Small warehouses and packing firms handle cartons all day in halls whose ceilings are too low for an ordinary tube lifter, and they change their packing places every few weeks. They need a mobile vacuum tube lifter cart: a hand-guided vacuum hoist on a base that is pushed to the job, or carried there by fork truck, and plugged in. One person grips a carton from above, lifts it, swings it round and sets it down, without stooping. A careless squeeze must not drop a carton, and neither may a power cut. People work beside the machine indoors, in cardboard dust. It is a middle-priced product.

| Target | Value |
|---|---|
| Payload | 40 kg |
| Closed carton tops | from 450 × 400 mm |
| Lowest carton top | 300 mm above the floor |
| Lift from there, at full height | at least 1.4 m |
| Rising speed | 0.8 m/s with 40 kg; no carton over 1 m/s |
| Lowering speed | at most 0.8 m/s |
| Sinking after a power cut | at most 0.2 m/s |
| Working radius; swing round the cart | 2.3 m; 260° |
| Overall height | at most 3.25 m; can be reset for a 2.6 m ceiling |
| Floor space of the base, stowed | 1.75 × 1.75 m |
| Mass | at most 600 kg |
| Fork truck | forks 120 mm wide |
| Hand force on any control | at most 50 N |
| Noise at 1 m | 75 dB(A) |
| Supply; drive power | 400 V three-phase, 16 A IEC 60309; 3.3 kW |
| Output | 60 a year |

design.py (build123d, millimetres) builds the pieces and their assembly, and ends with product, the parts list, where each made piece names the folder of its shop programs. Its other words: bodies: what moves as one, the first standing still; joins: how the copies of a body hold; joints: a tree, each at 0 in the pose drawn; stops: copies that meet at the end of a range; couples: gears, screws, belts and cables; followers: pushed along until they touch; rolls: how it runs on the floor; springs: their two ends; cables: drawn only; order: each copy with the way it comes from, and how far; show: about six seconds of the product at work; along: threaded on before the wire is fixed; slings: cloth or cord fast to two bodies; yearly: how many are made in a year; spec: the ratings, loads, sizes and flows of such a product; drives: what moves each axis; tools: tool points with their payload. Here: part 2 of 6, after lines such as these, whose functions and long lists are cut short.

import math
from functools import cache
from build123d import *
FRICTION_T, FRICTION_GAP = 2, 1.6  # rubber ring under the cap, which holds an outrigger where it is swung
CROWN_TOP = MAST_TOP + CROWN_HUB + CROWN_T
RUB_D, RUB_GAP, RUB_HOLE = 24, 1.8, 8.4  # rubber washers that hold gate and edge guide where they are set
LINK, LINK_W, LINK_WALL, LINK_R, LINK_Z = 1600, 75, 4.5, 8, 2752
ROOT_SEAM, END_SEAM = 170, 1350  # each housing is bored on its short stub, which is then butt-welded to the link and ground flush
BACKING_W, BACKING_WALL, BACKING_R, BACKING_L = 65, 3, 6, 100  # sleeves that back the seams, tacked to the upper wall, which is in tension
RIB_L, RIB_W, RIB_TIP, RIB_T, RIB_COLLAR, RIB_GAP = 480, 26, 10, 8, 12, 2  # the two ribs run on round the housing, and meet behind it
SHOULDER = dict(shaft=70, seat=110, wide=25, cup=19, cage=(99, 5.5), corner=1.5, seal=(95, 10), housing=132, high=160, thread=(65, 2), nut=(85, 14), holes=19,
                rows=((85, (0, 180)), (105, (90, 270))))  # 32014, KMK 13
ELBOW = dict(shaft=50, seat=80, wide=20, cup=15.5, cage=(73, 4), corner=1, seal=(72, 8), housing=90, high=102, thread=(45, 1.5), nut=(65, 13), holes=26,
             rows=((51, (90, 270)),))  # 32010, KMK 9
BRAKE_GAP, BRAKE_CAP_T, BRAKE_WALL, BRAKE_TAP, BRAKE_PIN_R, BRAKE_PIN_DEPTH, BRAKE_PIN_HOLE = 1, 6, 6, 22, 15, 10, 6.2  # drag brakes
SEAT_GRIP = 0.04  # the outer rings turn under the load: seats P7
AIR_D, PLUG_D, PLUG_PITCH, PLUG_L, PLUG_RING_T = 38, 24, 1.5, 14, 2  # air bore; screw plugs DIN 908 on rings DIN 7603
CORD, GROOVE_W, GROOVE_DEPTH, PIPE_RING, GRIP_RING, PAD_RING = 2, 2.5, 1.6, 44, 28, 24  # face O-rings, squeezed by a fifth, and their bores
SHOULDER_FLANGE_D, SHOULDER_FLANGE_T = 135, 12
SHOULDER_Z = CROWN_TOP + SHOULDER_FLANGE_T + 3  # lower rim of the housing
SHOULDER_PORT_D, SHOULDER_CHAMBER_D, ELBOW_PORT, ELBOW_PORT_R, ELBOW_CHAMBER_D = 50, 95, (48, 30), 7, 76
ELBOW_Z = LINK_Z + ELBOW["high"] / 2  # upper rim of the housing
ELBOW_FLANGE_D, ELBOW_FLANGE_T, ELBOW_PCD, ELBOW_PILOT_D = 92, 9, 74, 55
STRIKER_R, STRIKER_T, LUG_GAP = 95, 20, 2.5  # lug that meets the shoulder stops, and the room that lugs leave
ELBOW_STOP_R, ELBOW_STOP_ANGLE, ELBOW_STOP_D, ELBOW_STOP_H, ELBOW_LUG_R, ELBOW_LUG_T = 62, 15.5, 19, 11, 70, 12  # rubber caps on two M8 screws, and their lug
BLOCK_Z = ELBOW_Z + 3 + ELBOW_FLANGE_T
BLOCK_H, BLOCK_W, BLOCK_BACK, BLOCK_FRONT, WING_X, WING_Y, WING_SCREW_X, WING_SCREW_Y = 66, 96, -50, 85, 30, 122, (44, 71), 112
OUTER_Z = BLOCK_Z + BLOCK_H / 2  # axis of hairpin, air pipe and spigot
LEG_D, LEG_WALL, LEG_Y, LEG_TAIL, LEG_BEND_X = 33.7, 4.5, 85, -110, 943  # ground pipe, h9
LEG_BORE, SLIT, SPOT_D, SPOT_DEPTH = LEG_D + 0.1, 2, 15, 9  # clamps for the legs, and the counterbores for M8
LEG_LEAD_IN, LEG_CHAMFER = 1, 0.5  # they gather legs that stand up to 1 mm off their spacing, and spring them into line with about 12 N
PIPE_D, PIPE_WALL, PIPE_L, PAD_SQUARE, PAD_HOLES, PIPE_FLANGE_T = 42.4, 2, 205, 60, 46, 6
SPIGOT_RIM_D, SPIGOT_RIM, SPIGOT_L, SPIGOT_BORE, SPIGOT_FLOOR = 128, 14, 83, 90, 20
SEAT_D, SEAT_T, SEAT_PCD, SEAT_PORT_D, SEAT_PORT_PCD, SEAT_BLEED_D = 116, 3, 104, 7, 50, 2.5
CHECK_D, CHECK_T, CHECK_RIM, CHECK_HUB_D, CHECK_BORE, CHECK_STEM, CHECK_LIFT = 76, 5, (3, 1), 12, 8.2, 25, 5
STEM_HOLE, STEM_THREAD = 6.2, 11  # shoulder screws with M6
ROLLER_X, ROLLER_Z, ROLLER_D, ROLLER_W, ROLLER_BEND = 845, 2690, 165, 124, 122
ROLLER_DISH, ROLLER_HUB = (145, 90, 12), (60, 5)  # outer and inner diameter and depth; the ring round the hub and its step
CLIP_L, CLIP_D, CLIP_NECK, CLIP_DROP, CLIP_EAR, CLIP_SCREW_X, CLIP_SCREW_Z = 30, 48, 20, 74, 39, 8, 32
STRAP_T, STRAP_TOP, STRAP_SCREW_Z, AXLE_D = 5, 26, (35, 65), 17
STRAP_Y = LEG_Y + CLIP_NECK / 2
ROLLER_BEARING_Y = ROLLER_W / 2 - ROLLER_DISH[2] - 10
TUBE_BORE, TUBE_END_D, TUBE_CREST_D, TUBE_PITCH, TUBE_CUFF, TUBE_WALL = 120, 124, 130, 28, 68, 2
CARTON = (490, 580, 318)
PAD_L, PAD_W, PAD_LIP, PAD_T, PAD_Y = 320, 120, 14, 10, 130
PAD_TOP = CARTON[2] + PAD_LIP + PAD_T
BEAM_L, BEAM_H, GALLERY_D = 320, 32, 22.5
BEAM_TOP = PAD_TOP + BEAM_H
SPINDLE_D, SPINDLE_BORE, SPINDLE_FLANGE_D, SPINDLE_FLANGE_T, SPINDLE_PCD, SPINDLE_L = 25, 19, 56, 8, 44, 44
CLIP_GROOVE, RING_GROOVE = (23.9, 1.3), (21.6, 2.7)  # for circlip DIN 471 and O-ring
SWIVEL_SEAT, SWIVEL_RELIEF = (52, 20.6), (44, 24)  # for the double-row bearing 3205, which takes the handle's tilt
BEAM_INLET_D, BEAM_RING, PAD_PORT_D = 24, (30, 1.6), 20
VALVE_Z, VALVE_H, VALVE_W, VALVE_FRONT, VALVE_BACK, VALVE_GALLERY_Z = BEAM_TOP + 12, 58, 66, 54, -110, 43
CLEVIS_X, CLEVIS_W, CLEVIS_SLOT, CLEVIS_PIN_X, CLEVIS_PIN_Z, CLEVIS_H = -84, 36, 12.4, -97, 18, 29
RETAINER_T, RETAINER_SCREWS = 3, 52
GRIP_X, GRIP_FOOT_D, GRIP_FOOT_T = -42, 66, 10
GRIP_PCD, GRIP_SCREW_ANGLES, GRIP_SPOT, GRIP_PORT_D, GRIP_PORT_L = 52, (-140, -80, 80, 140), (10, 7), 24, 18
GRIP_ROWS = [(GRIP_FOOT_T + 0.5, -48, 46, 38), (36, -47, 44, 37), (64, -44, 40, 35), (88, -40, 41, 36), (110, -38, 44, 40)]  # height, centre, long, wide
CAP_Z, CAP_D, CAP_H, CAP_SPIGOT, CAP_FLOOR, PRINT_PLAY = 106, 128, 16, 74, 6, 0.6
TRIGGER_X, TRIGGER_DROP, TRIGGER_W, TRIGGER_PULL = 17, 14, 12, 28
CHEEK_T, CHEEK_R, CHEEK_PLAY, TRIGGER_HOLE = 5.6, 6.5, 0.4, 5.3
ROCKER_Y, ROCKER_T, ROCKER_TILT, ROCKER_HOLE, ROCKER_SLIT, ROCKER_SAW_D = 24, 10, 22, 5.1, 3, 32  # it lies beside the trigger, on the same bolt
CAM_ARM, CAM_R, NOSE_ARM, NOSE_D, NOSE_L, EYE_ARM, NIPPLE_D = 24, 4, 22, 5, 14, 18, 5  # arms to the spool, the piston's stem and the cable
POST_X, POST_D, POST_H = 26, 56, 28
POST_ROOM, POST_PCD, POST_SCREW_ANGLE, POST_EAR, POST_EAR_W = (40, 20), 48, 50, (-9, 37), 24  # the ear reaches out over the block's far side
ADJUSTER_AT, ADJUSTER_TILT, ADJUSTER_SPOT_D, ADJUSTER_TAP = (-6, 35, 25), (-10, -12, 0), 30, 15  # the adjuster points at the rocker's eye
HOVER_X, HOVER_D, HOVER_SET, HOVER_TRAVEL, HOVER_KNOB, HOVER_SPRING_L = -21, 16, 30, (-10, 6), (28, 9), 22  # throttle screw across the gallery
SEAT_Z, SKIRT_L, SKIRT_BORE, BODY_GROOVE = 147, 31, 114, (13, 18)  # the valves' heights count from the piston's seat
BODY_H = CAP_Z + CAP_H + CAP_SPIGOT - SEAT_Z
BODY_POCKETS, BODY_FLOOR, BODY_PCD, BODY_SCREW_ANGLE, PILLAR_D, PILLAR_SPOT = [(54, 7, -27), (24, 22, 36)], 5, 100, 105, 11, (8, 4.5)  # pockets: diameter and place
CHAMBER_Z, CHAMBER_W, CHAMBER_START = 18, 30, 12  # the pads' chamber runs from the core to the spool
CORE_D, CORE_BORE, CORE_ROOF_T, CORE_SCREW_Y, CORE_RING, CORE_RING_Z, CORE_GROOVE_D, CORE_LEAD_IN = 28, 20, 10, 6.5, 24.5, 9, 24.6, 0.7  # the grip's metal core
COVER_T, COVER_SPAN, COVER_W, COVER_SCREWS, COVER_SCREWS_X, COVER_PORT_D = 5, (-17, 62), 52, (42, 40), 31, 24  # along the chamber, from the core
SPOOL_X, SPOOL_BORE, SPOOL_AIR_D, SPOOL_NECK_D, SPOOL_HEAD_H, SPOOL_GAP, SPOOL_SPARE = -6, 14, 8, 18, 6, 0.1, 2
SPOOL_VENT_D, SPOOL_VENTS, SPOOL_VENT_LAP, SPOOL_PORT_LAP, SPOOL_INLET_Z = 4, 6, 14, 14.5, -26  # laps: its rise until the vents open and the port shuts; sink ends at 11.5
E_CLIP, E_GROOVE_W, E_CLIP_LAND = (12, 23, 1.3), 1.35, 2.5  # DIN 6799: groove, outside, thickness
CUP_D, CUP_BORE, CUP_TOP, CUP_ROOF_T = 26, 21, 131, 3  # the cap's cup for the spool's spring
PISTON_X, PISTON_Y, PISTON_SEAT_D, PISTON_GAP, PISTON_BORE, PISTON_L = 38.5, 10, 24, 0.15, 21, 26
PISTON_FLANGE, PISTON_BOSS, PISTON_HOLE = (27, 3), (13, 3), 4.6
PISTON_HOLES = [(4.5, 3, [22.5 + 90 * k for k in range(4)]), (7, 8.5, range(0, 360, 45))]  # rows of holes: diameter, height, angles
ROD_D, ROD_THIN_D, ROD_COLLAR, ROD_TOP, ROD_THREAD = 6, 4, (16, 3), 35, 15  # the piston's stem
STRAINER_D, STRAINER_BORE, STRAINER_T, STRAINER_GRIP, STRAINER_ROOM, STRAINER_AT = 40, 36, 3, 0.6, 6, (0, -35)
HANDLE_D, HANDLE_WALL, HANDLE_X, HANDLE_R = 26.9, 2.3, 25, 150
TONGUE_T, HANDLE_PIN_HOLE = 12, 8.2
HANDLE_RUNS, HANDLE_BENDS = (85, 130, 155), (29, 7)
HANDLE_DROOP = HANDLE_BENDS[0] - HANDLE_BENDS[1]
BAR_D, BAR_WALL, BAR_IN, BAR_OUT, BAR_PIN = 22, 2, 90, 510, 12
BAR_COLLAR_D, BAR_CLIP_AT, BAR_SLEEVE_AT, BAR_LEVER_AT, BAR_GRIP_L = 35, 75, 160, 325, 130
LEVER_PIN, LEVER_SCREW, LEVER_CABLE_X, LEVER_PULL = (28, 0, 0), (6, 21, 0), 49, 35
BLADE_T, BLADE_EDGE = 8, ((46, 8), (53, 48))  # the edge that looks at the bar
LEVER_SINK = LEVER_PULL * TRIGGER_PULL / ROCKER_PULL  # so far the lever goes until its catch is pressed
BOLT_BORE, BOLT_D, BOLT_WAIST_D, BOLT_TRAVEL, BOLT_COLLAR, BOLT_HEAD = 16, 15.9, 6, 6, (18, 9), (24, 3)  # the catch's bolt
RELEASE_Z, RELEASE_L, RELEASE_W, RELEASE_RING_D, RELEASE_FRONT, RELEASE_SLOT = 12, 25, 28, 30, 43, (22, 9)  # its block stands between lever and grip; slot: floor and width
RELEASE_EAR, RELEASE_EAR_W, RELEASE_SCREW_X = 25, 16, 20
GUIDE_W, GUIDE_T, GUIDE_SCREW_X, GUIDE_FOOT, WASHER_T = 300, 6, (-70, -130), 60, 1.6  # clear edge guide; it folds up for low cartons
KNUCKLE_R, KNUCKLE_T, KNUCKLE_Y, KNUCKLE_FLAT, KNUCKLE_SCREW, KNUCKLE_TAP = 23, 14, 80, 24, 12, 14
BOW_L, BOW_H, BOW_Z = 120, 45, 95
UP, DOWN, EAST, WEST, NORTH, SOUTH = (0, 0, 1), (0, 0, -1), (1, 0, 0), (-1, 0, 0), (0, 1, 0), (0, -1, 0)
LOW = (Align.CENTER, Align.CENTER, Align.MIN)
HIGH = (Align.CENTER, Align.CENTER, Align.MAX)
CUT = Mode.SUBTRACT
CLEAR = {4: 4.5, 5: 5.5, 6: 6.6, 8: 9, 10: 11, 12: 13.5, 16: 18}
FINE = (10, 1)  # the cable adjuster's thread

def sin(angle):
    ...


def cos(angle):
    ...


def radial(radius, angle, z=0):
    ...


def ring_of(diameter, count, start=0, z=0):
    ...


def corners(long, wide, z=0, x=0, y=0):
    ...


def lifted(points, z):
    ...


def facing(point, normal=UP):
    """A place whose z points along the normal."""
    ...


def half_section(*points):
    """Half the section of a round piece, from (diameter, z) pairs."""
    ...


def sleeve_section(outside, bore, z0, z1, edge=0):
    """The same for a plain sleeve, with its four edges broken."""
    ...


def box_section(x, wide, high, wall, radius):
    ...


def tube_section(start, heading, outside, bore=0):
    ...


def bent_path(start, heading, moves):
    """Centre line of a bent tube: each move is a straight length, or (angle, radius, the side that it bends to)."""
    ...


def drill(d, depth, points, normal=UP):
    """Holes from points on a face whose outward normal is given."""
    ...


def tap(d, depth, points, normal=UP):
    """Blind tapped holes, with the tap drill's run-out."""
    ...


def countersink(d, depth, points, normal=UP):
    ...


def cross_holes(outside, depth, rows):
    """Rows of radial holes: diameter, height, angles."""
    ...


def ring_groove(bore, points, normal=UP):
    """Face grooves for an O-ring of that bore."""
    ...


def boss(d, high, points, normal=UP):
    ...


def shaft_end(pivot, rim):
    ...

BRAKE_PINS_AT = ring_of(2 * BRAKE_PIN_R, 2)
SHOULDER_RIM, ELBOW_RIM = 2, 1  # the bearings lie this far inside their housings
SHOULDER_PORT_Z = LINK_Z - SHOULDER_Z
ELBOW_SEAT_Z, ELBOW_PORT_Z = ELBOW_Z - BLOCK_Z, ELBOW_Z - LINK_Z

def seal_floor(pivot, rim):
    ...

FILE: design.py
def housing_section(pivot, rim, chamber):
    """From each end a bearing seat, room for the bearing's cage and a seal seat; between them lies the air chamber."""
    out, seat, seal, high, floor = pivot["housing"], pivot["seat"] - SEAT_GRIP, pivot["seal"][0], pivot["high"], seal_floor(pivot, rim)
    back, (cage, room) = rim + pivot["wide"], pivot["cage"]
    half = [(chamber, floor + 2), (seal - 4, floor + 2), (seal - 4, floor), (seal, floor), (seal, back + room + (cage - seal) / 2), (cage, back + room), (cage, back),
            (seat, back), (seat, 1), (seat + 2, 0), (out - 2, 0), (out, 1)]
    return half_section(*half, *[(d, high - z) for d, z in reversed(half)])


def make_shoulder_housing():
    with BuildPart() as housing:
        revolve(housing_section(SHOULDER, SHOULDER_RIM, SHOULDER_CHAMBER_D), Axis.Z)
        drill(SHOULDER_PORT_D, 35, [(SHOULDER["housing"] / 2, 0, SHOULDER_PORT_Z)], EAST)
    return housing.part


def make_elbow_housing():
    with BuildPart() as housing:
        revolve(housing_section(ELBOW, ELBOW_RIM, ELBOW_CHAMBER_D), Axis.Z)
        with BuildSketch(Plane.YZ):
            with Locations((0, ELBOW_PORT_Z)):
                RectangleRounded(*ELBOW_PORT, ELBOW_PORT_R)
        extrude(amount=-ELBOW["housing"], mode=CUT)
    return housing.part


def brake_cap(pivot):
    """Two pins key it to the shaft. A disc spring under its screw presses it on the brake ring with 730 N; screwed tight, it locks the jib for moving."""
    with BuildPart() as cap:
        Cylinder(pivot["housing"] / 2 - 2, BRAKE_CAP_T, align=LOW)
        drill(CLEAR[10], BRAKE_CAP_T, [(0, 0, BRAKE_CAP_T)])
        drill(BRAKE_PIN_HOLE, BRAKE_CAP_T, lifted(BRAKE_PINS_AT, BRAKE_CAP_T))
    return cap.part


def make_shoulder_cap():
    return brake_cap(SHOULDER)


def make_elbow_cap():
    return brake_cap(ELBOW)


def brake_ring(pivot, rim):
    """It drags on the housing's end with 6 to 9 N m, and keeps dust out of the bearing. The cap lies on z = 0."""
    out, deep = pivot["housing"], shaft_end(pivot, rim) - pivot["high"] + BRAKE_GAP
    with BuildPart() as ring:
        revolve(half_section((out - 2 * BRAKE_WALL, -deep), (out, -deep), (out, 3), (out - 3.6, 3), (out - 3.6, 0), (out - 2 * BRAKE_WALL, 0)), Axis.Z)
    return ring.part


def make_shoulder_brake_ring():
    return brake_ring(SHOULDER, SHOULDER_RIM)


def make_elbow_brake_ring():
    return brake_ring(ELBOW, ELBOW_RIM)


def make_link_root():
    with BuildPart() as stub:
        extrude(box_section(0, LINK_W, LINK_W, LINK_WALL, LINK_R), ROOT_SEAM)
        drill(SHOULDER["housing"], LINK_W, [(0, 0, LINK_W / 2)])
    return stub.part


def make_link_tube():
    with BuildPart() as tube:
        extrude(box_section(0, LINK_W, LINK_W, LINK_WALL, LINK_R), END_SEAM - ROOT_SEAM)
    return tube.part


def make_link_end():
    with BuildPart() as stub:
        extrude(box_section(0, LINK_W, LINK_W, LINK_WALL, LINK_R), LINK - END_SEAM)
        drill(ELBOW["housing"], LINK_W, [(0, 0, LINK_W / 2)])
    return stub.part


@cache
def make_link_sleeve():
    with BuildPart() as backing:
        extrude(box_section(0, BACKING_W, BACKING_W, BACKING_WALL, BACKING_R), BACKING_L / 2, both=True)
    return backing.part


def make_link_rib():
    side = LINK_W / 2
    with BuildPart() as rib:
        with BuildSketch():
            Circle(SHOULDER["housing"] / 2 + RIB_COLLAR)
            Rectangle(2 * RIB_L, 2 * side, align=(Align.MIN, Align.CENTER), mode=CUT)
            with Locations((0, RIB_GAP / 2)):
                Rectangle(2 * RIB_L, RIB_L, align=(Align.CENTER, Align.MAX), mode=CUT)
            Polygon((20, side), (RIB_L, side), (RIB_L, side + RIB_TIP), (70, side + RIB_W), (20, side + RIB_W), align=None)
            Circle(SHOULDER["housing"] / 2, mode=CUT)
        extrude(amount=RIB_T / 2, both=True)
    return rib.part


def stop_lug(pivot, flange_d, reach, rim, face, thick):
    """It stands in the corner of link and housing, and reaches round the shaft's flange; rim and face: heights over the link of the housing's end and of the stops' seat."""
    root, clear, high = pivot["housing"] / 2, flange_d / 2 + LUG_GAP, face - LUG_GAP
    with BuildPart() as lug:
        with BuildSketch():
            Polygon((root, 0), (reach, 0), (reach, high), (clear, high), (clear, rim), (root, rim), align=None)
        extrude(amount=thick / 2, both=True)
    return lug.part


def make_striker():
    under = LINK_Z - LINK_W / 2
    return stop_lug(SHOULDER, SHOULDER_FLANGE_D, STRIKER_R, under - SHOULDER_Z, under - CROWN_TOP, STRIKER_T)


def make_elbow_lug():
    over = LINK_Z + LINK_W / 2
    return stop_lug(ELBOW, ELBOW_FLANGE_D, ELBOW_LUG_R, ELBOW_Z - over, BLOCK_Z - over, ELBOW_LUG_T)


# ================================================================ outer link
WING_SCREWS_AT = [(x, side * WING_SCREW_Y, BLOCK_H) for side in (-1, 1) for x in WING_SCREW_X]
ELBOW_STOPS_AT = [radial(ELBOW_STOP_R, side * ELBOW_STOP_ANGLE) for side in (-1, 1)]
BLOCK_SCREWS_AT = ring_of(ELBOW_PCD, 4, 45, BLOCK_H)
PIPE_SCREWS_AT = [(BLOCK_FRONT, y, BLOCK_H / 2 + z) for y, z, _ in corners(PAD_HOLES, PAD_HOLES)]
LEGS_AT = [(BLOCK_FRONT, side * LEG_Y, BLOCK_H / 2) for side in (-1, 1)]
RISE_DEPTH, PILOT_DEPTH = BLOCK_H / 2 + AIR_D / 2 + 2, 9
PILOT_RING = (ELBOW_PILOT_D + 6.5, 1.6)  # seat of the O-ring 55 x 2


def make_elbow_block():
    with BuildPart() as block:
        with BuildSketch() as plan:
            with Locations((BLOCK_BACK, 0)):
                Rectangle(BLOCK_FRONT - BLOCK_BACK, BLOCK_W, align=(Align.MIN, Align.CENTER))
            with Locations((WING_X, 0)):
                Rectangle(BLOCK_FRONT - WING_X, 2 * WING_Y, align=(Align.MIN, Align.CENTER))
            fillet([v for v in plan.vertices() if abs(v.Y) > WING_Y - 1], 3)
            fillet([v for v in plan.vertices() if abs(abs(v.Y) - BLOCK_W / 2) < 0.01], 12)
        extrude(amount=BLOCK_H)
        drill(AIR_D, RISE_DEPTH, [(0, 0, 0)], DOWN)
        drill(ELBOW_PILOT_D, PILOT_DEPTH, [(0, 0, 0)], DOWN)
        drill(*PILOT_RING, [(0, 0, 0)], DOWN)
        drill(AIR_D, BLOCK_FRONT, [(BLOCK_FRONT, 0, BLOCK_H / 2)], EAST)
        ring_groove(PIPE_RING, [(BLOCK_FRONT, 0, BLOCK_H / 2)], EAST)
        tap(6, 12, PIPE_SCREWS_AT, EAST)
        drill(CLEAR[8], BLOCK_H, BLOCK_SCREWS_AT)
        tap(8, 14, ELBOW_STOPS_AT, DOWN)
        drill(LEG_BORE, BLOCK_FRONT - WING_X, LEGS_AT, EAST)
        with Locations(*[facing(p, EAST) for p in LEGS_AT]):
            Cone(LEG_BORE / 2, LEG_BORE / 2 + LEG_LEAD_IN, LEG_LEAD_IN, align=HIGH, mode=CUT)
        with Locations(*[(BLOCK_FRONT, side * (LEG_Y + WING_Y) / 2, BLOCK_H / 2) for side in (-1, 1)]):
            Box(2 * (BLOCK_FRONT - WING_X), WING_Y - LEG_Y, SLIT, mode=CUT)
        drill(8, BLOCK_H, WING_SCREWS_AT)
        drill(CLEAR[8], BLOCK_H / 2, WING_SCREWS_AT)
        drill(SPOT_D, SPOT_DEPTH, BLOCK_SCREWS_AT + WING_SCREWS_AT)
    return block.part


HAIRPIN_START = (LEG_TAIL, -LEG_Y, 0)
HAIRPIN_MOVES = [LEG_BEND_X - LEG_TAIL, (180, LEG_Y, NORTH), LEG_BEND_X - LEG_TAIL]


def make_hairpin():
    with BuildPart() as hairpin:
        sweep(tube_section(HAIRPIN_START, EAST, LEG_D, LEG_D - 2 * LEG_WALL), bent_path(HAIRPIN_START, EAST, HAIRPIN_MOVES))
        chamfer([end.outer_wire().edge() for end in hairpin.faces().filter_by(GeomType.PLANE)], LEG_CHAMFER)
    return hairpin.part


def make_air_pipe():
    with BuildPart() as pipe:
        revolve(sleeve_section(PIPE_D, PIPE_D - 2 * PIPE_WALL, 0, PIPE_L), Axis.Z)
    return pipe.part


def make_pipe_flange():
    with BuildPart() as plate:
        with BuildSketch():
            RectangleRounded(PAD_SQUARE + 2, PAD_SQUARE + 2, 8)
            Circle(AIR_D / 2, mode=CUT)
            with GridLocations(PAD_HOLES, PAD_HOLES, 2, 2):
                Circle(CLEAR[6] / 2, mode=CUT)
        extrude(amount=PIPE_FLANGE_T)
    return plate.part


def make_tube_spigot():
    with BuildPart() as spigot:
        revolve(half_section((AIR_D, 0), (SPIGOT_RIM_D - 6, 0), (SPIGOT_RIM_D, 3), (SPIGOT_RIM_D, SPIGOT_RIM), (TUBE_BORE, SPIGOT_RIM), (TUBE_BORE, SPIGOT_L - 12),
                             (TUBE_BORE - 3, SPIGOT_L - 12), (TUBE_BORE - 3, SPIGOT_L - 7), (TUBE_BORE, SPIGOT_L - 7), (TUBE_BORE, SPIGOT_L - 1), (TUBE_BORE - 2, SPIGOT_L),
                             (SPIGOT_BORE, SPIGOT_L), (SPIGOT_BORE, SPIGOT_FLOOR), (AIR_D, SPIGOT_FLOOR)), Axis.Z)
        ring_groove(PIPE_RING, [(0, 0, 0)], DOWN)
        tap(6, 12, corners(PAD_HOLES, PAD_HOLES), DOWN)
        tap(4, 10, ring_of(SEAT_PCD, 4, 0, SPIGOT_L))
    return spigot.part


BLEED_HOLE_AT = radial((CHECK_D + SPIGOT_BORE) / 4, 45)


def make_check_seat():
    with BuildPart() as seat:
        Cylinder(SEAT_D / 2, SEAT_T, align=HIGH)
        drill(SEAT_PORT_D, SEAT_T, ring_of(SEAT_PORT_PCD, 6))
        drill(CLEAR[4], SEAT_T, ring_of(SEAT_PCD, 4))
        drill(SEAT_BLEED_D, SEAT_T, [BLEED_HOLE_AT])  # when the blower stops the load sinks at 0.1 m/s, and faster by what its carton leaks
        drill(STEM_HOLE, SEAT_T, [(0, 0, 0)])
    return seat.part


def make_check_facing():
    """Gasket of the seat, and the soft face that the disc shuts on."""
    with BuildPart() as gasket:
        Cylinder(SEAT_D / 2, FRICTION_T, align=HIGH)
        drill(SEAT_PORT_D + 2.5, FRICTION_T, ring_of(SEAT_PORT_PCD, 6))
        drill(CLEAR[4], FRICTION_T, ring_of(SEAT_PCD, 4))
        drill(2 * SEAT_BLEED_D, FRICTION_T, [BLEED_HOLE_AT])
        drill(10, FRICTION_T, [(0, 0, 0)])
    return gasket.part


CHECK_HUB = CHECK_STEM - WASHER_T - CHECK_LIFT - FRICTION_T
CHECK_SPRING, CHECK_SPRING_L = (15, 0.8), CHECK_HUB + CHECK_LIFT - CHECK_T  # outside and wire


def make_check_disc():
    wide, high = CHECK_RIM
    with BuildPart() as disc:
        revolve(half_section((CHECK_BORE, high), (CHECK_D - 2 * wide, high), (CHECK_D - 2 * wide, 0), (CHECK_D, 0), (CHECK_D, CHECK_T - 1), (CHECK_D - 2, CHECK_T), (CHECK_HUB_D, CHECK_T),
                             (CHECK_HUB_D, CHECK_HUB), (CHECK_BORE, CHECK_HUB)), Axis.Z)
    return disc.part


def coil(outside, wire, long):
    with BuildPart() as spring:
        revolve(sleeve_section(outside, outside - 2 * wire, 0, long), Axis.Z)
    return spring.part


def make_check_spring():
    return coil(*CHECK_SPRING, CHECK_SPRING_L)


def clamp_plan():
    with BuildSketch() as plan:
        Circle(CLIP_D / 2)
        with Locations((0, CLIP_EAR)):
            Rectangle(CLIP_NECK, CLIP_EAR + CLIP_DROP, align=(Align.CENTER, Align.MAX))
        fillet([v for v in plan.vertices() if 1 < abs(v.Y) < CLIP_D / 2], 7)
    return plan.sketch


CLIP_SCREWS_AT = [(CLIP_NECK / 2, CLIP_SCREW_Z, z) for z in (-CLIP_SCREW_X, CLIP_SCREW_X)]
STRAP_SCREWS_AT = [(CLIP_NECK / 2, -z, 0) for z in STRAP_SCREW_Z]


@cache
def make_roller_clamp():
    """Its bore lies along z. The slit ear points toward +y; the solid neck toward -y carries the strap."""
    with BuildPart() as clamp:
        extrude(clamp_plan(), CLIP_L / 2, both=True)
        Hole(LEG_BORE / 2)
        Box(SLIT, CLIP_EAR, CLIP_L, align=(Align.CENTER, Align.MIN, Align.CENTER), mode=CUT)
        drill(6, CLIP_NECK, CLIP_SCREWS_AT, EAST)
        drill(CLEAR[6], CLIP_NECK / 2, CLIP_SCREWS_AT, EAST)
        drill(8, CLIP_NECK, STRAP_SCREWS_AT, EAST)
    return clamp.part


STRAP_DROP = OUTER_Z - ROLLER_Z


@cache
def make_roller_strap():
    """The hairpin's axis is y = 0."""
    with BuildPart() as strap:
        with BuildSketch():
            with Locations((0, -STRAP_TOP)):
                Rectangle(CLIP_L, STRAP_DROP - STRAP_TOP, align=(Align.CENTER, Align.MAX))
            with Locations((0, -STRAP_DROP)):
                Circle(CLIP_L / 2)
            with Locations(*[(0, -z) for z in (*STRAP_SCREW_Z, STRAP_DROP)]):
                Circle(CLEAR[8] / 2, mode=CUT)
        extrude(amount=STRAP_T)
    return strap.part


def make_roller_axle():
    with BuildPart() as axle:
        half = [(20, ROLLER_BEARING_Y), (AXLE_D, ROLLER_BEARING_Y), (AXLE_D, STRAP_Y - 1.3), (AXLE_D - 2, STRAP_Y - 0.3), (0, STRAP_Y - 0.3)]
        revolve(half_section(*half, *[(d, -z) for d, z in reversed(half)]), Axis.Z)
        for side in (-1, 1):
            tap(8, 18, [(0, 0, side * (STRAP_Y - 0.3))], (0, 0, side))
    return axle.part


SPACER_L = STRAP_Y - ROLLER_BEARING_Y - 10


def make_roller_spacer():
    with BuildPart() as spacer:
        revolve(sleeve_section(22, AXLE_D + 0.2, 0, SPACER_L, 0.3), Axis.Z)
    return spacer.part


COVE_R = TUBE_CREST_D / 2 + 0.2


def make_roller():
    (outer, inner, deep), (hub, step) = ROLLER_DISH, ROLLER_HUB
    seat = 34.92  # press fit for bearing 6003
    half = [(29, ROLLER_BEARING_Y), (seat, ROLLER_BEARING_Y), (seat, ROLLER_W / 2 - deep - 0.5), (36, ROLLER_W / 2 - deep), (hub, ROLLER_W / 2 - deep),
            (hub, ROLLER_W / 2 - deep + step), (inner, ROLLER_W / 2 - deep + step), (outer, ROLLER_W / 2), (ROLLER_D - 3, ROLLER_W / 2), (ROLLER_D, ROLLER_W / 2 - 1.5)]
    with BuildPart() as roller:
        revolve(half_section(*half, *[(d, -z) for d, z in reversed(half)]), Axis.Z)
        Torus(ROLLER_BEND, COVE_R, mode=CUT)
    return roller.part


# ================================================================ suction head
GRIP_SCREWS_AT = [(GRIP_X + x, y, 0) for x, y, _ in (radial(GRIP_PCD / 2, angle) for angle in GRIP_SCREW_ANGLES)]
TRIGGER_Z = CAP_Z - TRIGGER_DROP
CAM_AT, NOSE_AT, EYE_AT = radial(-CAM_ARM, ROCKER_TILT)[:2], radial(NOSE_ARM, ROCKER_TILT)[:2], (EYE_ARM, 0)
CHEEKS = [(-TRIGGER_W / 2 - CHEEK_PLAY - CHEEK_T, -TRIGGER_W / 2 - CHEEK_PLAY), (TRIGGER_W / 2 + CHEEK_PLAY, ROCKER_Y - ROCKER_T / 2 - CHEEK_PLAY),
          (ROCKER_Y + ROCKER_T / 2 + CHEEK_PLAY, ROCKER_Y + ROCKER_T / 2 + CHEEK_PLAY + CHEEK_T)]
SPOOL_TRAVEL, ROD_TRAVEL = (2 * arm * sin(ROCKER_TILT) for arm in (CAM_ARM, NOSE_ARM))
ROD_SINK = NOSE_ARM * (sin(ROCKER_TILT) + sin(TRIGGER_PULL - ROCKER_TILT))
SPOOL_FOOT, SPOOL_TOP = TRIGGER_Z + CAM_AT[1] + CAM_R - SEAT_Z, BODY_H - SPOOL_PORT_LAP
SPOOL_CLIP_Z = SPOOL_FOOT + E_CLIP_LAND
SPOOL_VENT_Z = CHAMBER_Z - SPOOL_VENT_LAP - SPOOL_VENT_D / 2
SPOOL_AIR_END = SPOOL_VENT_Z + SPOOL_VENT_D / 2 + 1
SPOOL_HOLES = [(SPOOL_VENT_D, z, range(0, 360, 360 // SPOOL_VENTS)) for z in (SPOOL_INLET_Z, SPOOL_VENT_Z)]
ROD_COLLAR_Z, ROD_SHOULDER = TRIGGER_Z + NOSE_AT[1] - NOSE_D / 2 - SEAT_Z, -PISTON_FLANGE[1] - PISTON_BOSS[1]
CORE_AT, SPOOL_AT, PISTON_AT = (GRIP_X, 0, 0), (SPOOL_X, ROCKER_Y, 0), (PISTON_X, PISTON_Y, 0)
CHAMBER_L, CHAMBER_ANGLE = math.dist(CORE_AT, SPOOL_AT), math.degrees(math.atan2(ROCKER_Y, SPOOL_X - GRIP_X))
CHAMBER = Pos(*CORE_AT) * Rot(0, 0, CHAMBER_ANGLE)
BODY_BORES = [(CORE_D, CORE_AT), (SPOOL_BORE, SPOOL_AT), (PISTON_SEAT_D, PISTON_AT)]
ROCKER_HOLES = [(ROCKER_HOLE, (0, 0)), (NOSE_D, NOSE_AT), (NIPPLE_D + 0.2, EYE_AT)]
CORE_FOOT_SCREWS_AT = [radial(GRIP_PCD / 2, angle - CHAMBER_ANGLE) for angle in GRIP_SCREW_ANGLES]
CORE_SCREWS_AT = [(0, side * CORE_SCREW_Y, 0) for side in (-1, 1)]
VALVE_COVER_SCREWS_AT = corners(*COVER_SCREWS, 0, COVER_SCREWS_X)
BODY_TAPS_AT = [tuple((CHAMBER * Pos(*p)).position) for p in lifted(VALVE_COVER_SCREWS_AT, BODY_H)]
BODY_SCREWS_AT = ring_of(BODY_PCD, 3, BODY_SCREW_ANGLE)
CORE_TOP = SEAT_Z + BODY_H
CORE_WINDOW = [(SPINDLE_BORE, CORE_TOP - CORE_ROOF_T - CORE_BORE / 2, [0])]


def make_head_grip():
    """Shell of the pistol grip and cap of the lift tube. It holds no vacuum and carries no load; the room in the cap feeds the valves with strained air."""
    floor, rim = CAP_Z + CAP_FLOOR, TUBE_BORE + PRINT_PLAY
    spool_stop = SEAT_Z + SPOOL_CLIP_Z + E_CLIP[2] + SPOOL_TRAVEL + SPOOL_SPARE
    with BuildPart() as head:
        revolve(half_section((0, CAP_Z), (CAP_D - 12, CAP_Z), (CAP_D, CAP_Z + 6), (CAP_D, CAP_Z + CAP_H), (rim + 1, CAP_Z + CAP_H), (rim, CAP_Z + CAP_H - 0.5), (rim, floor), (0, floor)), Axis.Z)
        for z, x, long, wide in GRIP_ROWS:
            with BuildSketch(Plane.XY.offset(z)):
                with Locations((x, 0)):
                    Ellipse(long / 2, wide / 2)
        loft()
        drill(CORE_D + PRINT_PLAY, floor, [CORE_AT], DOWN)
        boss(PILLAR_D, SEAT_Z - floor, lifted(BODY_SCREWS_AT, floor))
        drill(CLEAR[4], SEAT_Z - CAP_Z, lifted(BODY_SCREWS_AT, CAP_Z), DOWN)
        drill(*PILLAR_SPOT, lifted(BODY_SCREWS_AT, CAP_Z), DOWN)
        boss(CUP_D, CUP_TOP - floor, lifted([SPOOL_AT], floor))
        for d, top in ((SPOOL_BORE + PRINT_PLAY, CUP_TOP), (CUP_BORE, CUP_TOP - CUP_ROOF_T), (E_CLIP[1] + 1.5, spool_stop)):
            drill(d, top - CAP_Z, lifted([SPOOL_AT], CAP_Z), DOWN)
        boss(PISTON_BOSS[0], SEAT_Z + ROD_SHOULDER - ROD_TRAVEL - floor, lifted([PISTON_AT], floor))  # guide of the stem, and stop of the piston
        drill(ROD_D + PRINT_PLAY, SEAT_Z - CAP_Z, lifted([PISTON_AT], CAP_Z), DOWN)
        drill(STRAINER_BORE, CAP_FLOOR, lifted([STRAINER_AT], CAP_Z), DOWN)
        drill(STRAINER_D, STRAINER_T, lifted([STRAINER_AT], CAP_Z), DOWN)
        for near, far in CHEEKS:
            with BuildSketch(Plane.XZ.offset(-far)):
                with Locations((TRIGGER_X, TRIGGER_Z)):
                    Circle(CHEEK_R)
                    Rectangle(2 * CHEEK_R, TRIGGER_DROP, align=(Align.CENTER, Align.MIN))
            extrude(amount=far - near)
        drill(TRIGGER_HOLE, CHEEKS[-1][1] - CHEEKS[0][0], [(TRIGGER_X, CHEEKS[-1][1], TRIGGER_Z)], NORTH)
    return head.part


def make_grip_core():
    """Foot of the grip, and the air pipe through it. The load hangs on it from two screws in the valve cover; its x points along the pads' chamber."""
    pilot, pipe, roof = GRIP_PORT_D - 0.1, CORE_D - 0.1, CORE_TOP - CORE_ROOF_T
    low, high = (SEAT_Z + CORE_RING_Z + side * RING_GROOVE[1] / 2 for side in (-1, 1))
    with BuildPart() as core:
        revolve(half_section((CORE_BORE, -3), (pilot - 1, -3), (pilot, -2.5), (pilot, 0), (GRIP_FOOT_D, 0), (GRIP_FOOT_D, GRIP_FOOT_T - 1), (GRIP_FOOT_D - 2, GRIP_FOOT_T), (pipe, GRIP_FOOT_T),
                             (pipe, low), (CORE_GROOVE_D, low), (CORE_GROOVE_D, high), (pipe, high), (pipe, CORE_TOP - 1), (pipe - 2, CORE_TOP), (0, CORE_TOP), (0, roof), (CORE_BORE, roof)), Axis.Z)
        drill(5, GRIP_FOOT_T, CORE_FOOT_SCREWS_AT, DOWN)
        drill(6, CORE_ROOF_T, lifted(CORE_SCREWS_AT, CORE_TOP))
        cross_holes(CORE_D, CORE_D / 2, CORE_WINDOW)
    return core.part


def make_trigger():
    """About its bolt. Two fingers pull its blade, and its nose presses the piston's stem down; at the end of sink its heel lies flat on the cap."""
    heel = [tuple(Vector(x, TRIGGER_DROP).rotate(Axis.Z, TRIGGER_PULL))[:2] for x in (-8, -18)]
    with BuildPart() as trigger:
        with BuildSketch(Plane.XZ) as side:
            Polygon((NOSE_AT[0] + 2, TRIGGER_DROP), (12, TRIGGER_DROP), (2, 9), *heel, (-15, -18), (-13, -40), (-5, -49), (-2, -46), (-6, -36), (-5, -17), (7, -4), (12, 7.5),
                    (NOSE_AT[0] + 2, 7.5), align=None)
            fillet([v for v in side.vertices() if -45 < v.Y < -10], 8)
            with Locations(NOSE_AT):
                Circle(NOSE_D / 2)
            Circle(TRIGGER_HOLE / 2, mode=CUT)
        extrude(amount=TRIGGER_W / 2, both=True)
    return trigger.part


ROCKER_SAW_AT = (EYE_ARM + 1, 1 - ROCKER_SAW_D / 2, 0)


def make_rocker():
    """About its bolt, y up. The cable pulls its eye down: its pin presses the piston's stem down, and its cam raises the spool. Its tab is the release at the head."""
    with BuildPart() as rocker:
        with BuildSketch() as side:
            Polygon((-7, 5), (14, TRIGGER_DROP), (27, TRIGGER_DROP), (28, -1), (39, -1), (39, -7), (8, -7), (-1, -15), (CAM_AT[0], CAM_AT[1] - CAM_R), (CAM_AT[0], CAM_AT[1] + 2),
                    (-8, CAM_AT[1] + 2), align=None)
            fillet([v for v in side.vertices() if v.X > -10], 2.5)
            with Locations(CAM_AT):
                Circle(CAM_R)
        extrude(amount=ROCKER_T / 2, both=True)
        for d, at in ROCKER_HOLES:
            drill(d, ROCKER_T, lifted([at], ROCKER_T / 2))
        with Locations(ROCKER_SAW_AT):  # slit for the wire
            Cylinder(ROCKER_SAW_D / 2, ROCKER_SLIT, mode=CUT)
    return rocker.part


def chamber_plan():
    with BuildSketch() as plan:
        with Locations(CHAMBER * Pos((CHAMBER_START + CHAMBER_L) / 2, 0)):
            SlotCenterToCenter(CHAMBER_L - CHAMBER_START, CHAMBER_W)
    return plan.sketch


def make_valve_body():
    """Lower spigot of the lift tube, with the bores of core, spool and load piston. The piston's seat is its underside."""
    high, low = (BODY_H - z for z in BODY_GROOVE)
    with BuildPart() as body:
        revolve(half_section((0, 0), (SKIRT_BORE, 0), (SKIRT_BORE, -SKIRT_L), (TUBE_BORE - 2, -SKIRT_L), (TUBE_BORE, 1 - SKIRT_L), (TUBE_BORE, low), (TUBE_BORE - 3, low), (TUBE_BORE - 3, high),
                             (TUBE_BORE, high), (TUBE_BORE, BODY_H - 1), (TUBE_BORE - 2, BODY_H), (0, BODY_H)), Axis.Z)
        extrude(Pos(0, 0, BODY_H) * chamber_plan(), CHAMBER_Z - BODY_H, mode=CUT)
        for d, at in BODY_BORES:
            drill(d, BODY_H, [at], DOWN)
        with Locations(CORE_AT):  # lead-in for the core's O-ring
            Cone(CORE_D / 2 + CORE_LEAD_IN, CORE_D / 2, CORE_LEAD_IN, align=LOW, mode=CUT)
        for d, x, y in BODY_POCKETS:
            drill(d, BODY_H - BODY_FLOOR, [(x, y, BODY_H)])
        tap(4, 10, BODY_TAPS_AT)
        tap(4, 10, BODY_SCREWS_AT, DOWN)
    return body.part


def make_valve_cover():
    """It shuts the pads' chamber off from the tube, but for its port, which is centred on the spool's head before the screws are tightened. The core's axis is its origin."""
    with BuildPart() as cover:
        with BuildSketch():
            with Locations((COVER_SPAN[0], 0)):
                RectangleRounded(COVER_SPAN[1] - COVER_SPAN[0], COVER_W, 8, align=(Align.MIN, Align.CENTER))
            with Locations(radial(-GRIP_X, -CHAMBER_ANGLE)):
                Circle(TUBE_BORE / 2 - 1.5, mode=Mode.INTERSECT)
        extrude(amount=COVER_T)
        drill(COVER_PORT_D, COVER_T, [(CHAMBER_L, 0, 0)], DOWN)
        drill(CLEAR[4], COVER_T, VALVE_COVER_SCREWS_AT, DOWN)
        drill(CLEAR[6], COVER_T, CORE_SCREWS_AT, DOWN)
    return cover.part


def clip_groove(d, z):
    """Outline of an E-clip's groove in a shaft of that diameter."""
    return [(d, z), (E_CLIP[0], z), (E_CLIP[0], z + E_GROOVE_W), (d, z + E_GROOVE_W)]

def make_spool():
    """The release. Its head rises into the cover's port, and the upper holes of its hollow stem into the pads' chamber."""
    stem, head, under = SPOOL_BORE - 0.1, COVER_PORT_D - 2 * SPOOL_GAP, SPOOL_TOP - SPOOL_HEAD_H
    with BuildPart() as spool:
        revolve(half_section((SPOOL_AIR_D, SPOOL_FOOT), (stem - 1, SPOOL_FOOT), (stem, SPOOL_FOOT + 0.5), *clip_groove(stem, SPOOL_CLIP_Z), (stem, CHAMBER_Z), (SPOOL_NECK_D, CHAMBER_Z),
                             (SPOOL_NECK_D, under), (head, under), (head, SPOOL_TOP - 1), (head - 1.5, SPOOL_TOP), (0, SPOOL_TOP), (0, SPOOL_AIR_END), (SPOOL_AIR_D, SPOOL_AIR_END)), Axis.Z)
        cross_holes(SPOOL_BORE, 4, SPOOL_HOLES)
    return spool.part


def make_load_piston():
    """A poppet: its flange shuts on the body's underside, and its loose skirt meters the air through two rows of holes."""
    skirt, (rim, thick), (hub, _) = PISTON_SEAT_D - 2 * PISTON_GAP, PISTON_FLANGE, PISTON_BOSS
    with BuildPart() as piston:
        revolve(half_section((PISTON_HOLE, ROD_SHOULDER), (hub - 1, ROD_SHOULDER), (hub, ROD_SHOULDER + 0.5), (hub, -thick), (rim, -thick), (rim, 0), (skirt, 0), (skirt, PISTON_L - 0.5),
                             (skirt - 1, PISTON_L), (PISTON_BORE, PISTON_L), (PISTON_BORE, 0), (PISTON_HOLE, 0)), Axis.Z)
        cross_holes(PISTON_SEAT_D, 4, PISTON_HOLES)
    return piston.part


def make_piston_stem():
    """Trigger and rocker press on its collar. Its nut bears on the piston's spring, and sets the sinking speed on test."""
    collar, thick = ROD_COLLAR
    with BuildPart() as stem:
        revolve(half_section((0, ROD_COLLAR_Z - thick), (collar - 1, ROD_COLLAR_Z - thick), (collar, ROD_COLLAR_Z - thick + 0.5), (collar, ROD_COLLAR_Z), (ROD_D, ROD_COLLAR_Z), (ROD_D, ROD_SHOULDER),
                             (ROD_THIN_D, ROD_SHOULDER), (ROD_THIN_D, ROD_TOP - 0.5), (ROD_THIN_D - 1, ROD_TOP), (0, ROD_TOP)), Axis.Z)
    return stem.part


SPOOL_SPRING, PISTON_SPRING, CLOSING_SPRING, HOVER_SPRING, CATCH_SPRING = (19, 1.2), (9, 1.1), (16, 1), (22, 1.6), (21, 1.2)  # outside and wire
SPOOL_SPRING_Z, CLOSING_SPRING_Z = SPOOL_CLIP_Z + E_CLIP[2], CAP_Z + CAP_FLOOR - SEAT_Z
SPOOL_SPRING_L, CLOSING_SPRING_L = round(CUP_TOP - CUP_ROOF_T - SEAT_Z - SPOOL_SPRING_Z, 1), -PISTON_FLANGE[1] - CLOSING_SPRING_Z
PISTON_SPRING_L, CATCH_SPRING_L = PISTON_L, BOLT_COLLAR[1] + BOLT_TRAVEL


def make_spool_spring():
    return coil(*SPOOL_SPRING, SPOOL_SPRING_L)


def make_piston_spring():
    return coil(*PISTON_SPRING, PISTON_SPRING_L)


def make_closing_spring():
    return coil(*CLOSING_SPRING, CLOSING_SPRING_L)


def make_catch_spring():
    return coil(*CATCH_SPRING, CATCH_SPRING_L)


def make_hover_spring():
    return coil(*HOVER_SPRING, HOVER_SPRING_L)


HOVER_AT = (HOVER_X, -VALVE_W / 2, VALVE_GALLERY_Z)
POST_HOLES_AT = ring_of(POST_PCD, 2, POST_SCREW_ANGLE, POST_H)
POST_SCREWS_AT = [(POST_X + x, y, VALVE_H) for x, y, _ in POST_HOLES_AT]
GALLERY_AT, GALLERY_L = (VALVE_FRONT, 0, VALVE_GALLERY_Z), VALVE_FRONT - GRIP_X - 3


def valve_plan():
    with BuildSketch() as plan:
        with Locations((CLEVIS_X + 6, 0)):
            Rectangle(VALVE_FRONT - CLEVIS_X - 6, VALVE_W, align=(Align.MIN, Align.CENTER))
        with Locations((VALVE_BACK, 0)):
            Rectangle(-VALVE_BACK, CLEVIS_W, align=(Align.MIN, Align.CENTER))
        fillet([v for v in plan.vertices() if v.X > VALVE_BACK + 1 and abs(v.Y) < CLEVIS_W / 2 + 1], 8.5)
        fillet([v for v in plan.vertices() if abs(v.Y) > VALVE_W / 2 - 1], 6)
    return plan.sketch


def make_valve_block():
    with BuildPart() as block:
        extrude(valve_plan(), VALVE_H)
        with Locations((CLEVIS_X, 0, 0)):
            Box(CLEVIS_X - VALVE_BACK, CLEVIS_SLOT, VALVE_H, align=(Align.MAX, Align.CENTER, Align.MIN), mode=CUT)
        with Locations((CLEVIS_X, 0, CLEVIS_H)):
            Box(CLEVIS_X - VALVE_BACK, VALVE_W, VALVE_H, align=(Align.MAX, Align.CENTER, Align.MIN), mode=CUT)
        drill(*SWIVEL_SEAT, [(0, 0, 0)], DOWN)
        drill(*SWIVEL_RELIEF, [(0, 0, 0)], DOWN)
        drill(SPINDLE_D, VALVE_GALLERY_Z, [(0, 0, 0)], DOWN)
        drill(GALLERY_D, GALLERY_L, [GALLERY_AT], EAST)
        with Locations(facing(Vector(GALLERY_AT) - Vector(GALLERY_L, 0, 0), WEST)):
            Cone(GALLERY_D / 2, 0, 0.3 * GALLERY_D, align=LOW, mode=CUT)  # the drill's point
        drill(PLUG_D, PLUG_L + 2, [GALLERY_AT], EAST)
        drill(GRIP_PORT_D, GRIP_PORT_L, [(GRIP_X, 0, VALVE_H)])
        ring_groove(GRIP_RING, [(GRIP_X, 0, VALVE_H)])
        tap(4, 10, POST_SCREWS_AT)
        tap(4, 10, corners(RETAINER_SCREWS, RETAINER_SCREWS), DOWN)
        drill(CLEAR[5], VALVE_H, GRIP_SCREWS_AT, DOWN)
        drill(*GRIP_SPOT, GRIP_SCREWS_AT, DOWN)
        drill(HANDLE_PIN_HOLE, CLEVIS_W, [(CLEVIS_PIN_X, -CLEVIS_W / 2, CLEVIS_PIN_Z)], SOUTH)
        drill(HOVER_D, HOVER_SET, [HOVER_AT], SOUTH)
    return block.part


ADJUSTER_SEAT = Pos(*ADJUSTER_AT) * Rot(*ADJUSTER_TILT).inverse()
ADJUSTER_WAY, ADJUSTER_HOLE_L = tuple(Plane(ADJUSTER_SEAT).z_dir), 28


def post_plan():
    with BuildSketch() as plan:
        Circle(POST_D / 2)
        SlotArc(Edge.make_line((0, 0), POST_EAR), POST_EAR_W)
        fillet([v for v in plan.vertices() if v.Y > 1 and math.hypot(v.X, v.Y) < POST_D / 2 + 0.1], 7)
    return plan.sketch


def make_cable_post():
    """The cable's sheath comes up past the block's side and through the ear, into the adjuster."""
    with BuildPart() as post:
        extrude(post_plan(), POST_H)
        drill(*POST_ROOM, [(0, 0, 0)], DOWN)
        drill(CLEAR[4], POST_H, POST_HOLES_AT)
        drill(ADJUSTER_SPOT_D, POST_H, [ADJUSTER_AT], -Vector(ADJUSTER_WAY))
        drill(FINE[0], ADJUSTER_TAP, [ADJUSTER_AT], ADJUSTER_WAY)
        drill(FINE[0] - FINE[1], ADJUSTER_HOLE_L, [ADJUSTER_AT], ADJUSTER_WAY)
    return post.part


HOVER_COLLAR, HOVER_RELIEF = -HOVER_TRAVEL[0], (13, 4)


def make_hover_screw():
    """With the pads open it chokes the air until the tube just carries the empty head, at 11 kPa. The block's face is z = 0."""
    (knob, high), (root, relief), collar = HOVER_KNOB, HOVER_RELIEF, HOVER_SPRING[0] - 2 * HOVER_SPRING[1] - 1.2
    with BuildPart() as screw:
        revolve(half_section((0, -HOVER_SET), (root, -HOVER_SET), (HOVER_D, 1.5 - HOVER_SET), (HOVER_D, HOVER_COLLAR - relief), (root, HOVER_COLLAR - relief), (root, HOVER_COLLAR), (collar, HOVER_COLLAR),
                             (collar, HOVER_SPRING_L), (knob, HOVER_SPRING_L), (knob, HOVER_SPRING_L + high - 1), (knob - 2, HOVER_SPRING_L + high), (0, HOVER_SPRING_L + high)), Axis.Z)
    return screw.part


SPINDLE_STEP = VALVE_Z - BEAM_TOP
SPINDLE_RING_Z = SPINDLE_STEP + SWIVEL_RELIEF[1] + 3.5


def make_swivel_spindle():
    clip, ring, journal = SPINDLE_STEP + SWIVEL_SEAT[1], SPINDLE_RING_Z, SPINDLE_D - 0.1
    (clip_d, clip_w), (ring_d, ring_w), pilot = CLIP_GROOVE, RING_GROOVE, BEAM_INLET_D - 0.1
    with BuildPart() as spindle:
        revolve(half_section((SPINDLE_BORE, -4), (pilot - 1, -4), (pilot, -3.5), (pilot, 0), (SPINDLE_FLANGE_D, 0), (SPINDLE_FLANGE_D, SPINDLE_FLANGE_T), (30, SPINDLE_FLANGE_T), (30, SPINDLE_STEP),
                             (SPINDLE_D, SPINDLE_STEP), (SPINDLE_D, clip), (clip_d, clip), (clip_d, clip + clip_w), (SPINDLE_D, clip + clip_w), (SPINDLE_D, clip + 1.8),
                             (journal, clip + 2.8), (journal, ring - ring_w / 2), (ring_d, ring - ring_w / 2),
                             (ring_d, ring + ring_w / 2), (journal, ring + ring_w / 2), (journal, SPINDLE_L - 0.5), (journal - 1, SPINDLE_L), (SPINDLE_BORE, SPINDLE_L)), Axis.Z)
        drill(5, SPINDLE_FLANGE_T, ring_of(SPINDLE_PCD, 4, 45), DOWN)
    return spindle.part


def make_bearing_retainer():
    with BuildPart() as plate:
        with BuildSketch():
            RectangleRounded(VALVE_W - 2, VALVE_W - 2, 6)
            Circle(SWIVEL_RELIEF[0] / 2, mode=CUT)
        extrude(amount=-RETAINER_T)
        drill(CLEAR[4], RETAINER_T, corners(RETAINER_SCREWS, RETAINER_SCREWS))
    return plate.part


PAD_PORTS_AT = [(0, y, -BEAM_H) for y in (-PAD_Y, PAD_Y)]
PAD_SCREWS_AT = [p for y in (-PAD_Y, PAD_Y) for p in corners(PAD_HOLES, PAD_HOLES, 0, 0, y)]


def make_pad_beam():
    with BuildPart() as beam:
        Box(PAD_SQUARE, BEAM_L, BEAM_H, align=HIGH)
        drill(GALLERY_D, BEAM_L, [(0, BEAM_L / 2, -BEAM_H / 2)], NORTH)
        for side in (-1, 1):
            drill(PLUG_D, PLUG_L + 2, [(0, side * BEAM_L / 2, -BEAM_H / 2)], (0, side, 0))
        drill(BEAM_INLET_D, BEAM_H / 2, [(0, 0, 0)])
        drill(*BEAM_RING, [(0, 0, 0)])  # seat of the O-ring 24 x 2
        drill(PAD_PORT_D, BEAM_H / 2, PAD_PORTS_AT, DOWN)
        ring_groove(PAD_RING, PAD_PORTS_AT, DOWN)
        drill(CLEAR[5], BEAM_H, ring_of(SPINDLE_PCD, 4, 45))
        drill(CLEAR[6], BEAM_H, PAD_SCREWS_AT)
    return beam.part


GUIDE_X = -CARTON[0] / 2
GUIDE_SCREWS_AT = [(x, side * PAD_Y, 0) for side in (-1, 1) for x in GUIDE_SCREW_X]
KNUCKLE_X, KNUCKLE_Z = GUIDE_X + KNUCKLE_FLAT, PAD_TOP + GUIDE_T + KNUCKLE_FLAT
FIXED_KNUCKLE_Y, FOLDING_KNUCKLE_Y = (KNUCKLE_Y + side * (KNUCKLE_T + RUB_GAP) / 2 for side in (-1, 1))
KNUCKLE_SCREWS_AT = [(x, -KNUCKLE_FLAT, 0) for x in (-KNUCKLE_SCREW, KNUCKLE_SCREW)]
GUIDE_TOP, GUIDE_EAR = KNUCKLE_Z + 5, (26, 44)


def make_guide_top():
    with BuildPart() as plate:
        with BuildSketch() as outline:
            with Locations((GUIDE_X, 0)):
                Rectangle(-GUIDE_X - PAD_SQUARE / 2 - 10, GUIDE_W, align=(Align.MIN, Align.CENTER))
            fillet(outline.vertices().group_by(Axis.X)[-1], 10)
        extrude(amount=-GUIDE_T)
        drill(CLEAR[6], GUIDE_T, GUIDE_SCREWS_AT + corners(2 * KNUCKLE_SCREW, 2 * FIXED_KNUCKLE_Y, 0, KNUCKLE_X))
    return plate.part


def make_guide_side():
    with BuildPart() as plate:
        with BuildSketch():
            with Locations((0, (GUIDE_FOOT + GUIDE_TOP) / 2)):
                RectangleRounded(GUIDE_W, GUIDE_TOP - GUIDE_FOOT, 10)
            with Locations(*[(side * FOLDING_KNUCKLE_Y, KNUCKLE_Z) for side in (-1, 1)]):
                RectangleRounded(*GUIDE_EAR, 6)
        extrude(amount=-GUIDE_T)
        drill(CLEAR[6], GUIDE_T, corners(2 * FOLDING_KNUCKLE_Y, 2 * KNUCKLE_SCREW, 0, 0, KNUCKLE_Z))
        countersink(5, GUIDE_T, [(side * BOW_L / 2, BOW_Z, 0) for side in (-1, 1)])
    return plate.part


@cache
def make_guide_knuckle():
    """Half a friction hinge. Its round corner swings clear, and its crown stops on the other half's plate at 90 degrees."""
    with BuildPart() as knuckle:
        with BuildSketch() as outline:
            Rectangle(2 * KNUCKLE_R, 2 * KNUCKLE_FLAT)
            fillet(outline.vertices().group_by(Axis.Y)[0], 4)
            for end, radius in ((0, 14), (-1, KNUCKLE_R)):
                fillet(outline.vertices().group_by(Axis.Y)[-1].sort_by(Axis.X)[end], radius)
            Circle(RUB_HOLE / 2, mode=CUT)
        extrude(amount=KNUCKLE_T / 2, both=True)
        tap(6, KNUCKLE_TAP, KNUCKLE_SCREWS_AT, SOUTH)
    return knuckle.part


HANDLE_RAISE = 60


def make_handle_tongue():
    """About its bolt: the heel and the nose meet the end of the clevis."""
    reach, tab, root, flat = CLEVIS_X - CLEVIS_PIN_X, 9, 14, (10, CLEVIS_PIN_Z)
    heel, nose = [(reach, -z) for z in reversed(flat)], [tuple(Vector(reach, z).rotate(Axis.Z, HANDLE_RAISE))[:2] for z in flat]
    with BuildPart() as tongue:
        with BuildSketch():
            Polygon((-HANDLE_X - 25, -tab), (-HANDLE_X, -tab), (-HANDLE_X, -root), (-10, -flat[1]), *heel, (12, 0), (8, 9), *nose, (-HANDLE_X, root), (-HANDLE_X, tab), (-HANDLE_X - 25, tab), align=None)
        extrude(amount=TONGUE_T / 2, both=True)
        Hole(HANDLE_PIN_HOLE / 2)
    return tongue.part


HANDLE_START = (-HANDLE_X, 0, 0)
HANDLE_MOVES = [HANDLE_RUNS[0], (HANDLE_BENDS[0], HANDLE_R, DOWN), HANDLE_RUNS[1], (HANDLE_BENDS[1], HANDLE_R, UP), HANDLE_RUNS[2]]
HANDLE_END = bent_path(HANDLE_START, WEST, HANDLE_MOVES) @ 1
HANDLE_WAY = Vector(-cos(HANDLE_DROOP), 0, -sin(HANDLE_DROOP))
HANDLE_HOLE_AT = HANDLE_END - HANDLE_WAY * BAR_PIN + Vector(0, HANDLE_D / 2, 0)


def make_handle_tube():
    with BuildPart() as tube:
        sweep(tube_section(HANDLE_START, WEST, HANDLE_D, HANDLE_D - 2 * HANDLE_WALL), bent_path(HANDLE_START, WEST, HANDLE_MOVES))
        drill(CLEAR[5], HANDLE_D, [HANDLE_HOLE_AT], NORTH)
    return tube.part


def make_handle_bar():
    with BuildPart() as bar:
        revolve(sleeve_section(BAR_D, BAR_D - 2 * BAR_WALL, -BAR_IN, BAR_OUT), Axis.Z)
        drill(CLEAR[5], BAR_D, [(0, BAR_D / 2, -BAR_PIN)], NORTH)
    return bar.part


def make_handle_collar():
    with BuildPart() as collar:
        revolve(half_section((HANDLE_D + 0.4, -2 * BAR_PIN), (BAR_COLLAR_D - 2, -2 * BAR_PIN), (BAR_COLLAR_D, 1 - 2 * BAR_PIN), (BAR_COLLAR_D, 3), (BAR_COLLAR_D - 4, 5),
                             (BAR_D + 0.3, 5), (BAR_D + 0.3, 0), (HANDLE_D + 0.4, 0)), Axis.Z)
        drill(CLEAR[5], BAR_COLLAR_D, [(0, BAR_COLLAR_D / 2, -BAR_PIN)], NORTH)
    return collar.part


def bolt_place():
    """The blade's edge meets the bolt at the end of sink, and its waist at the end of release."""
    (x0, z0), (x1, z1) = BLADE_EDGE
    lean = math.degrees(math.atan2(x1 - x0, z1 - z0))
    edge, a, b = (x0 - LEVER_PIN[0]) * cos(lean) - z0 * sin(lean), LEVER_SINK - lean, LEVER_PULL - lean
    land, waist = edge - BOLT_D / 2, edge - BOLT_WAIST_D / 2
    return LEVER_PIN[0] + (land * sin(b) - waist * sin(a)) / sin(b - a), 0, (waist * cos(a) - land * cos(b)) / sin(b - a)


BOLT_AT = Vector(bolt_place()) - Vector(0, 0, RELEASE_Z)
RELEASE_SCREW_AT = (-RELEASE_SCREW_X, RELEASE_EAR_W / 2, RELEASE_L / 2)
BOLT_WAIST = (-BLADE_T / 2 - 1 - BOLT_TRAVEL, BLADE_T / 2 + 1 - BOLT_TRAVEL)
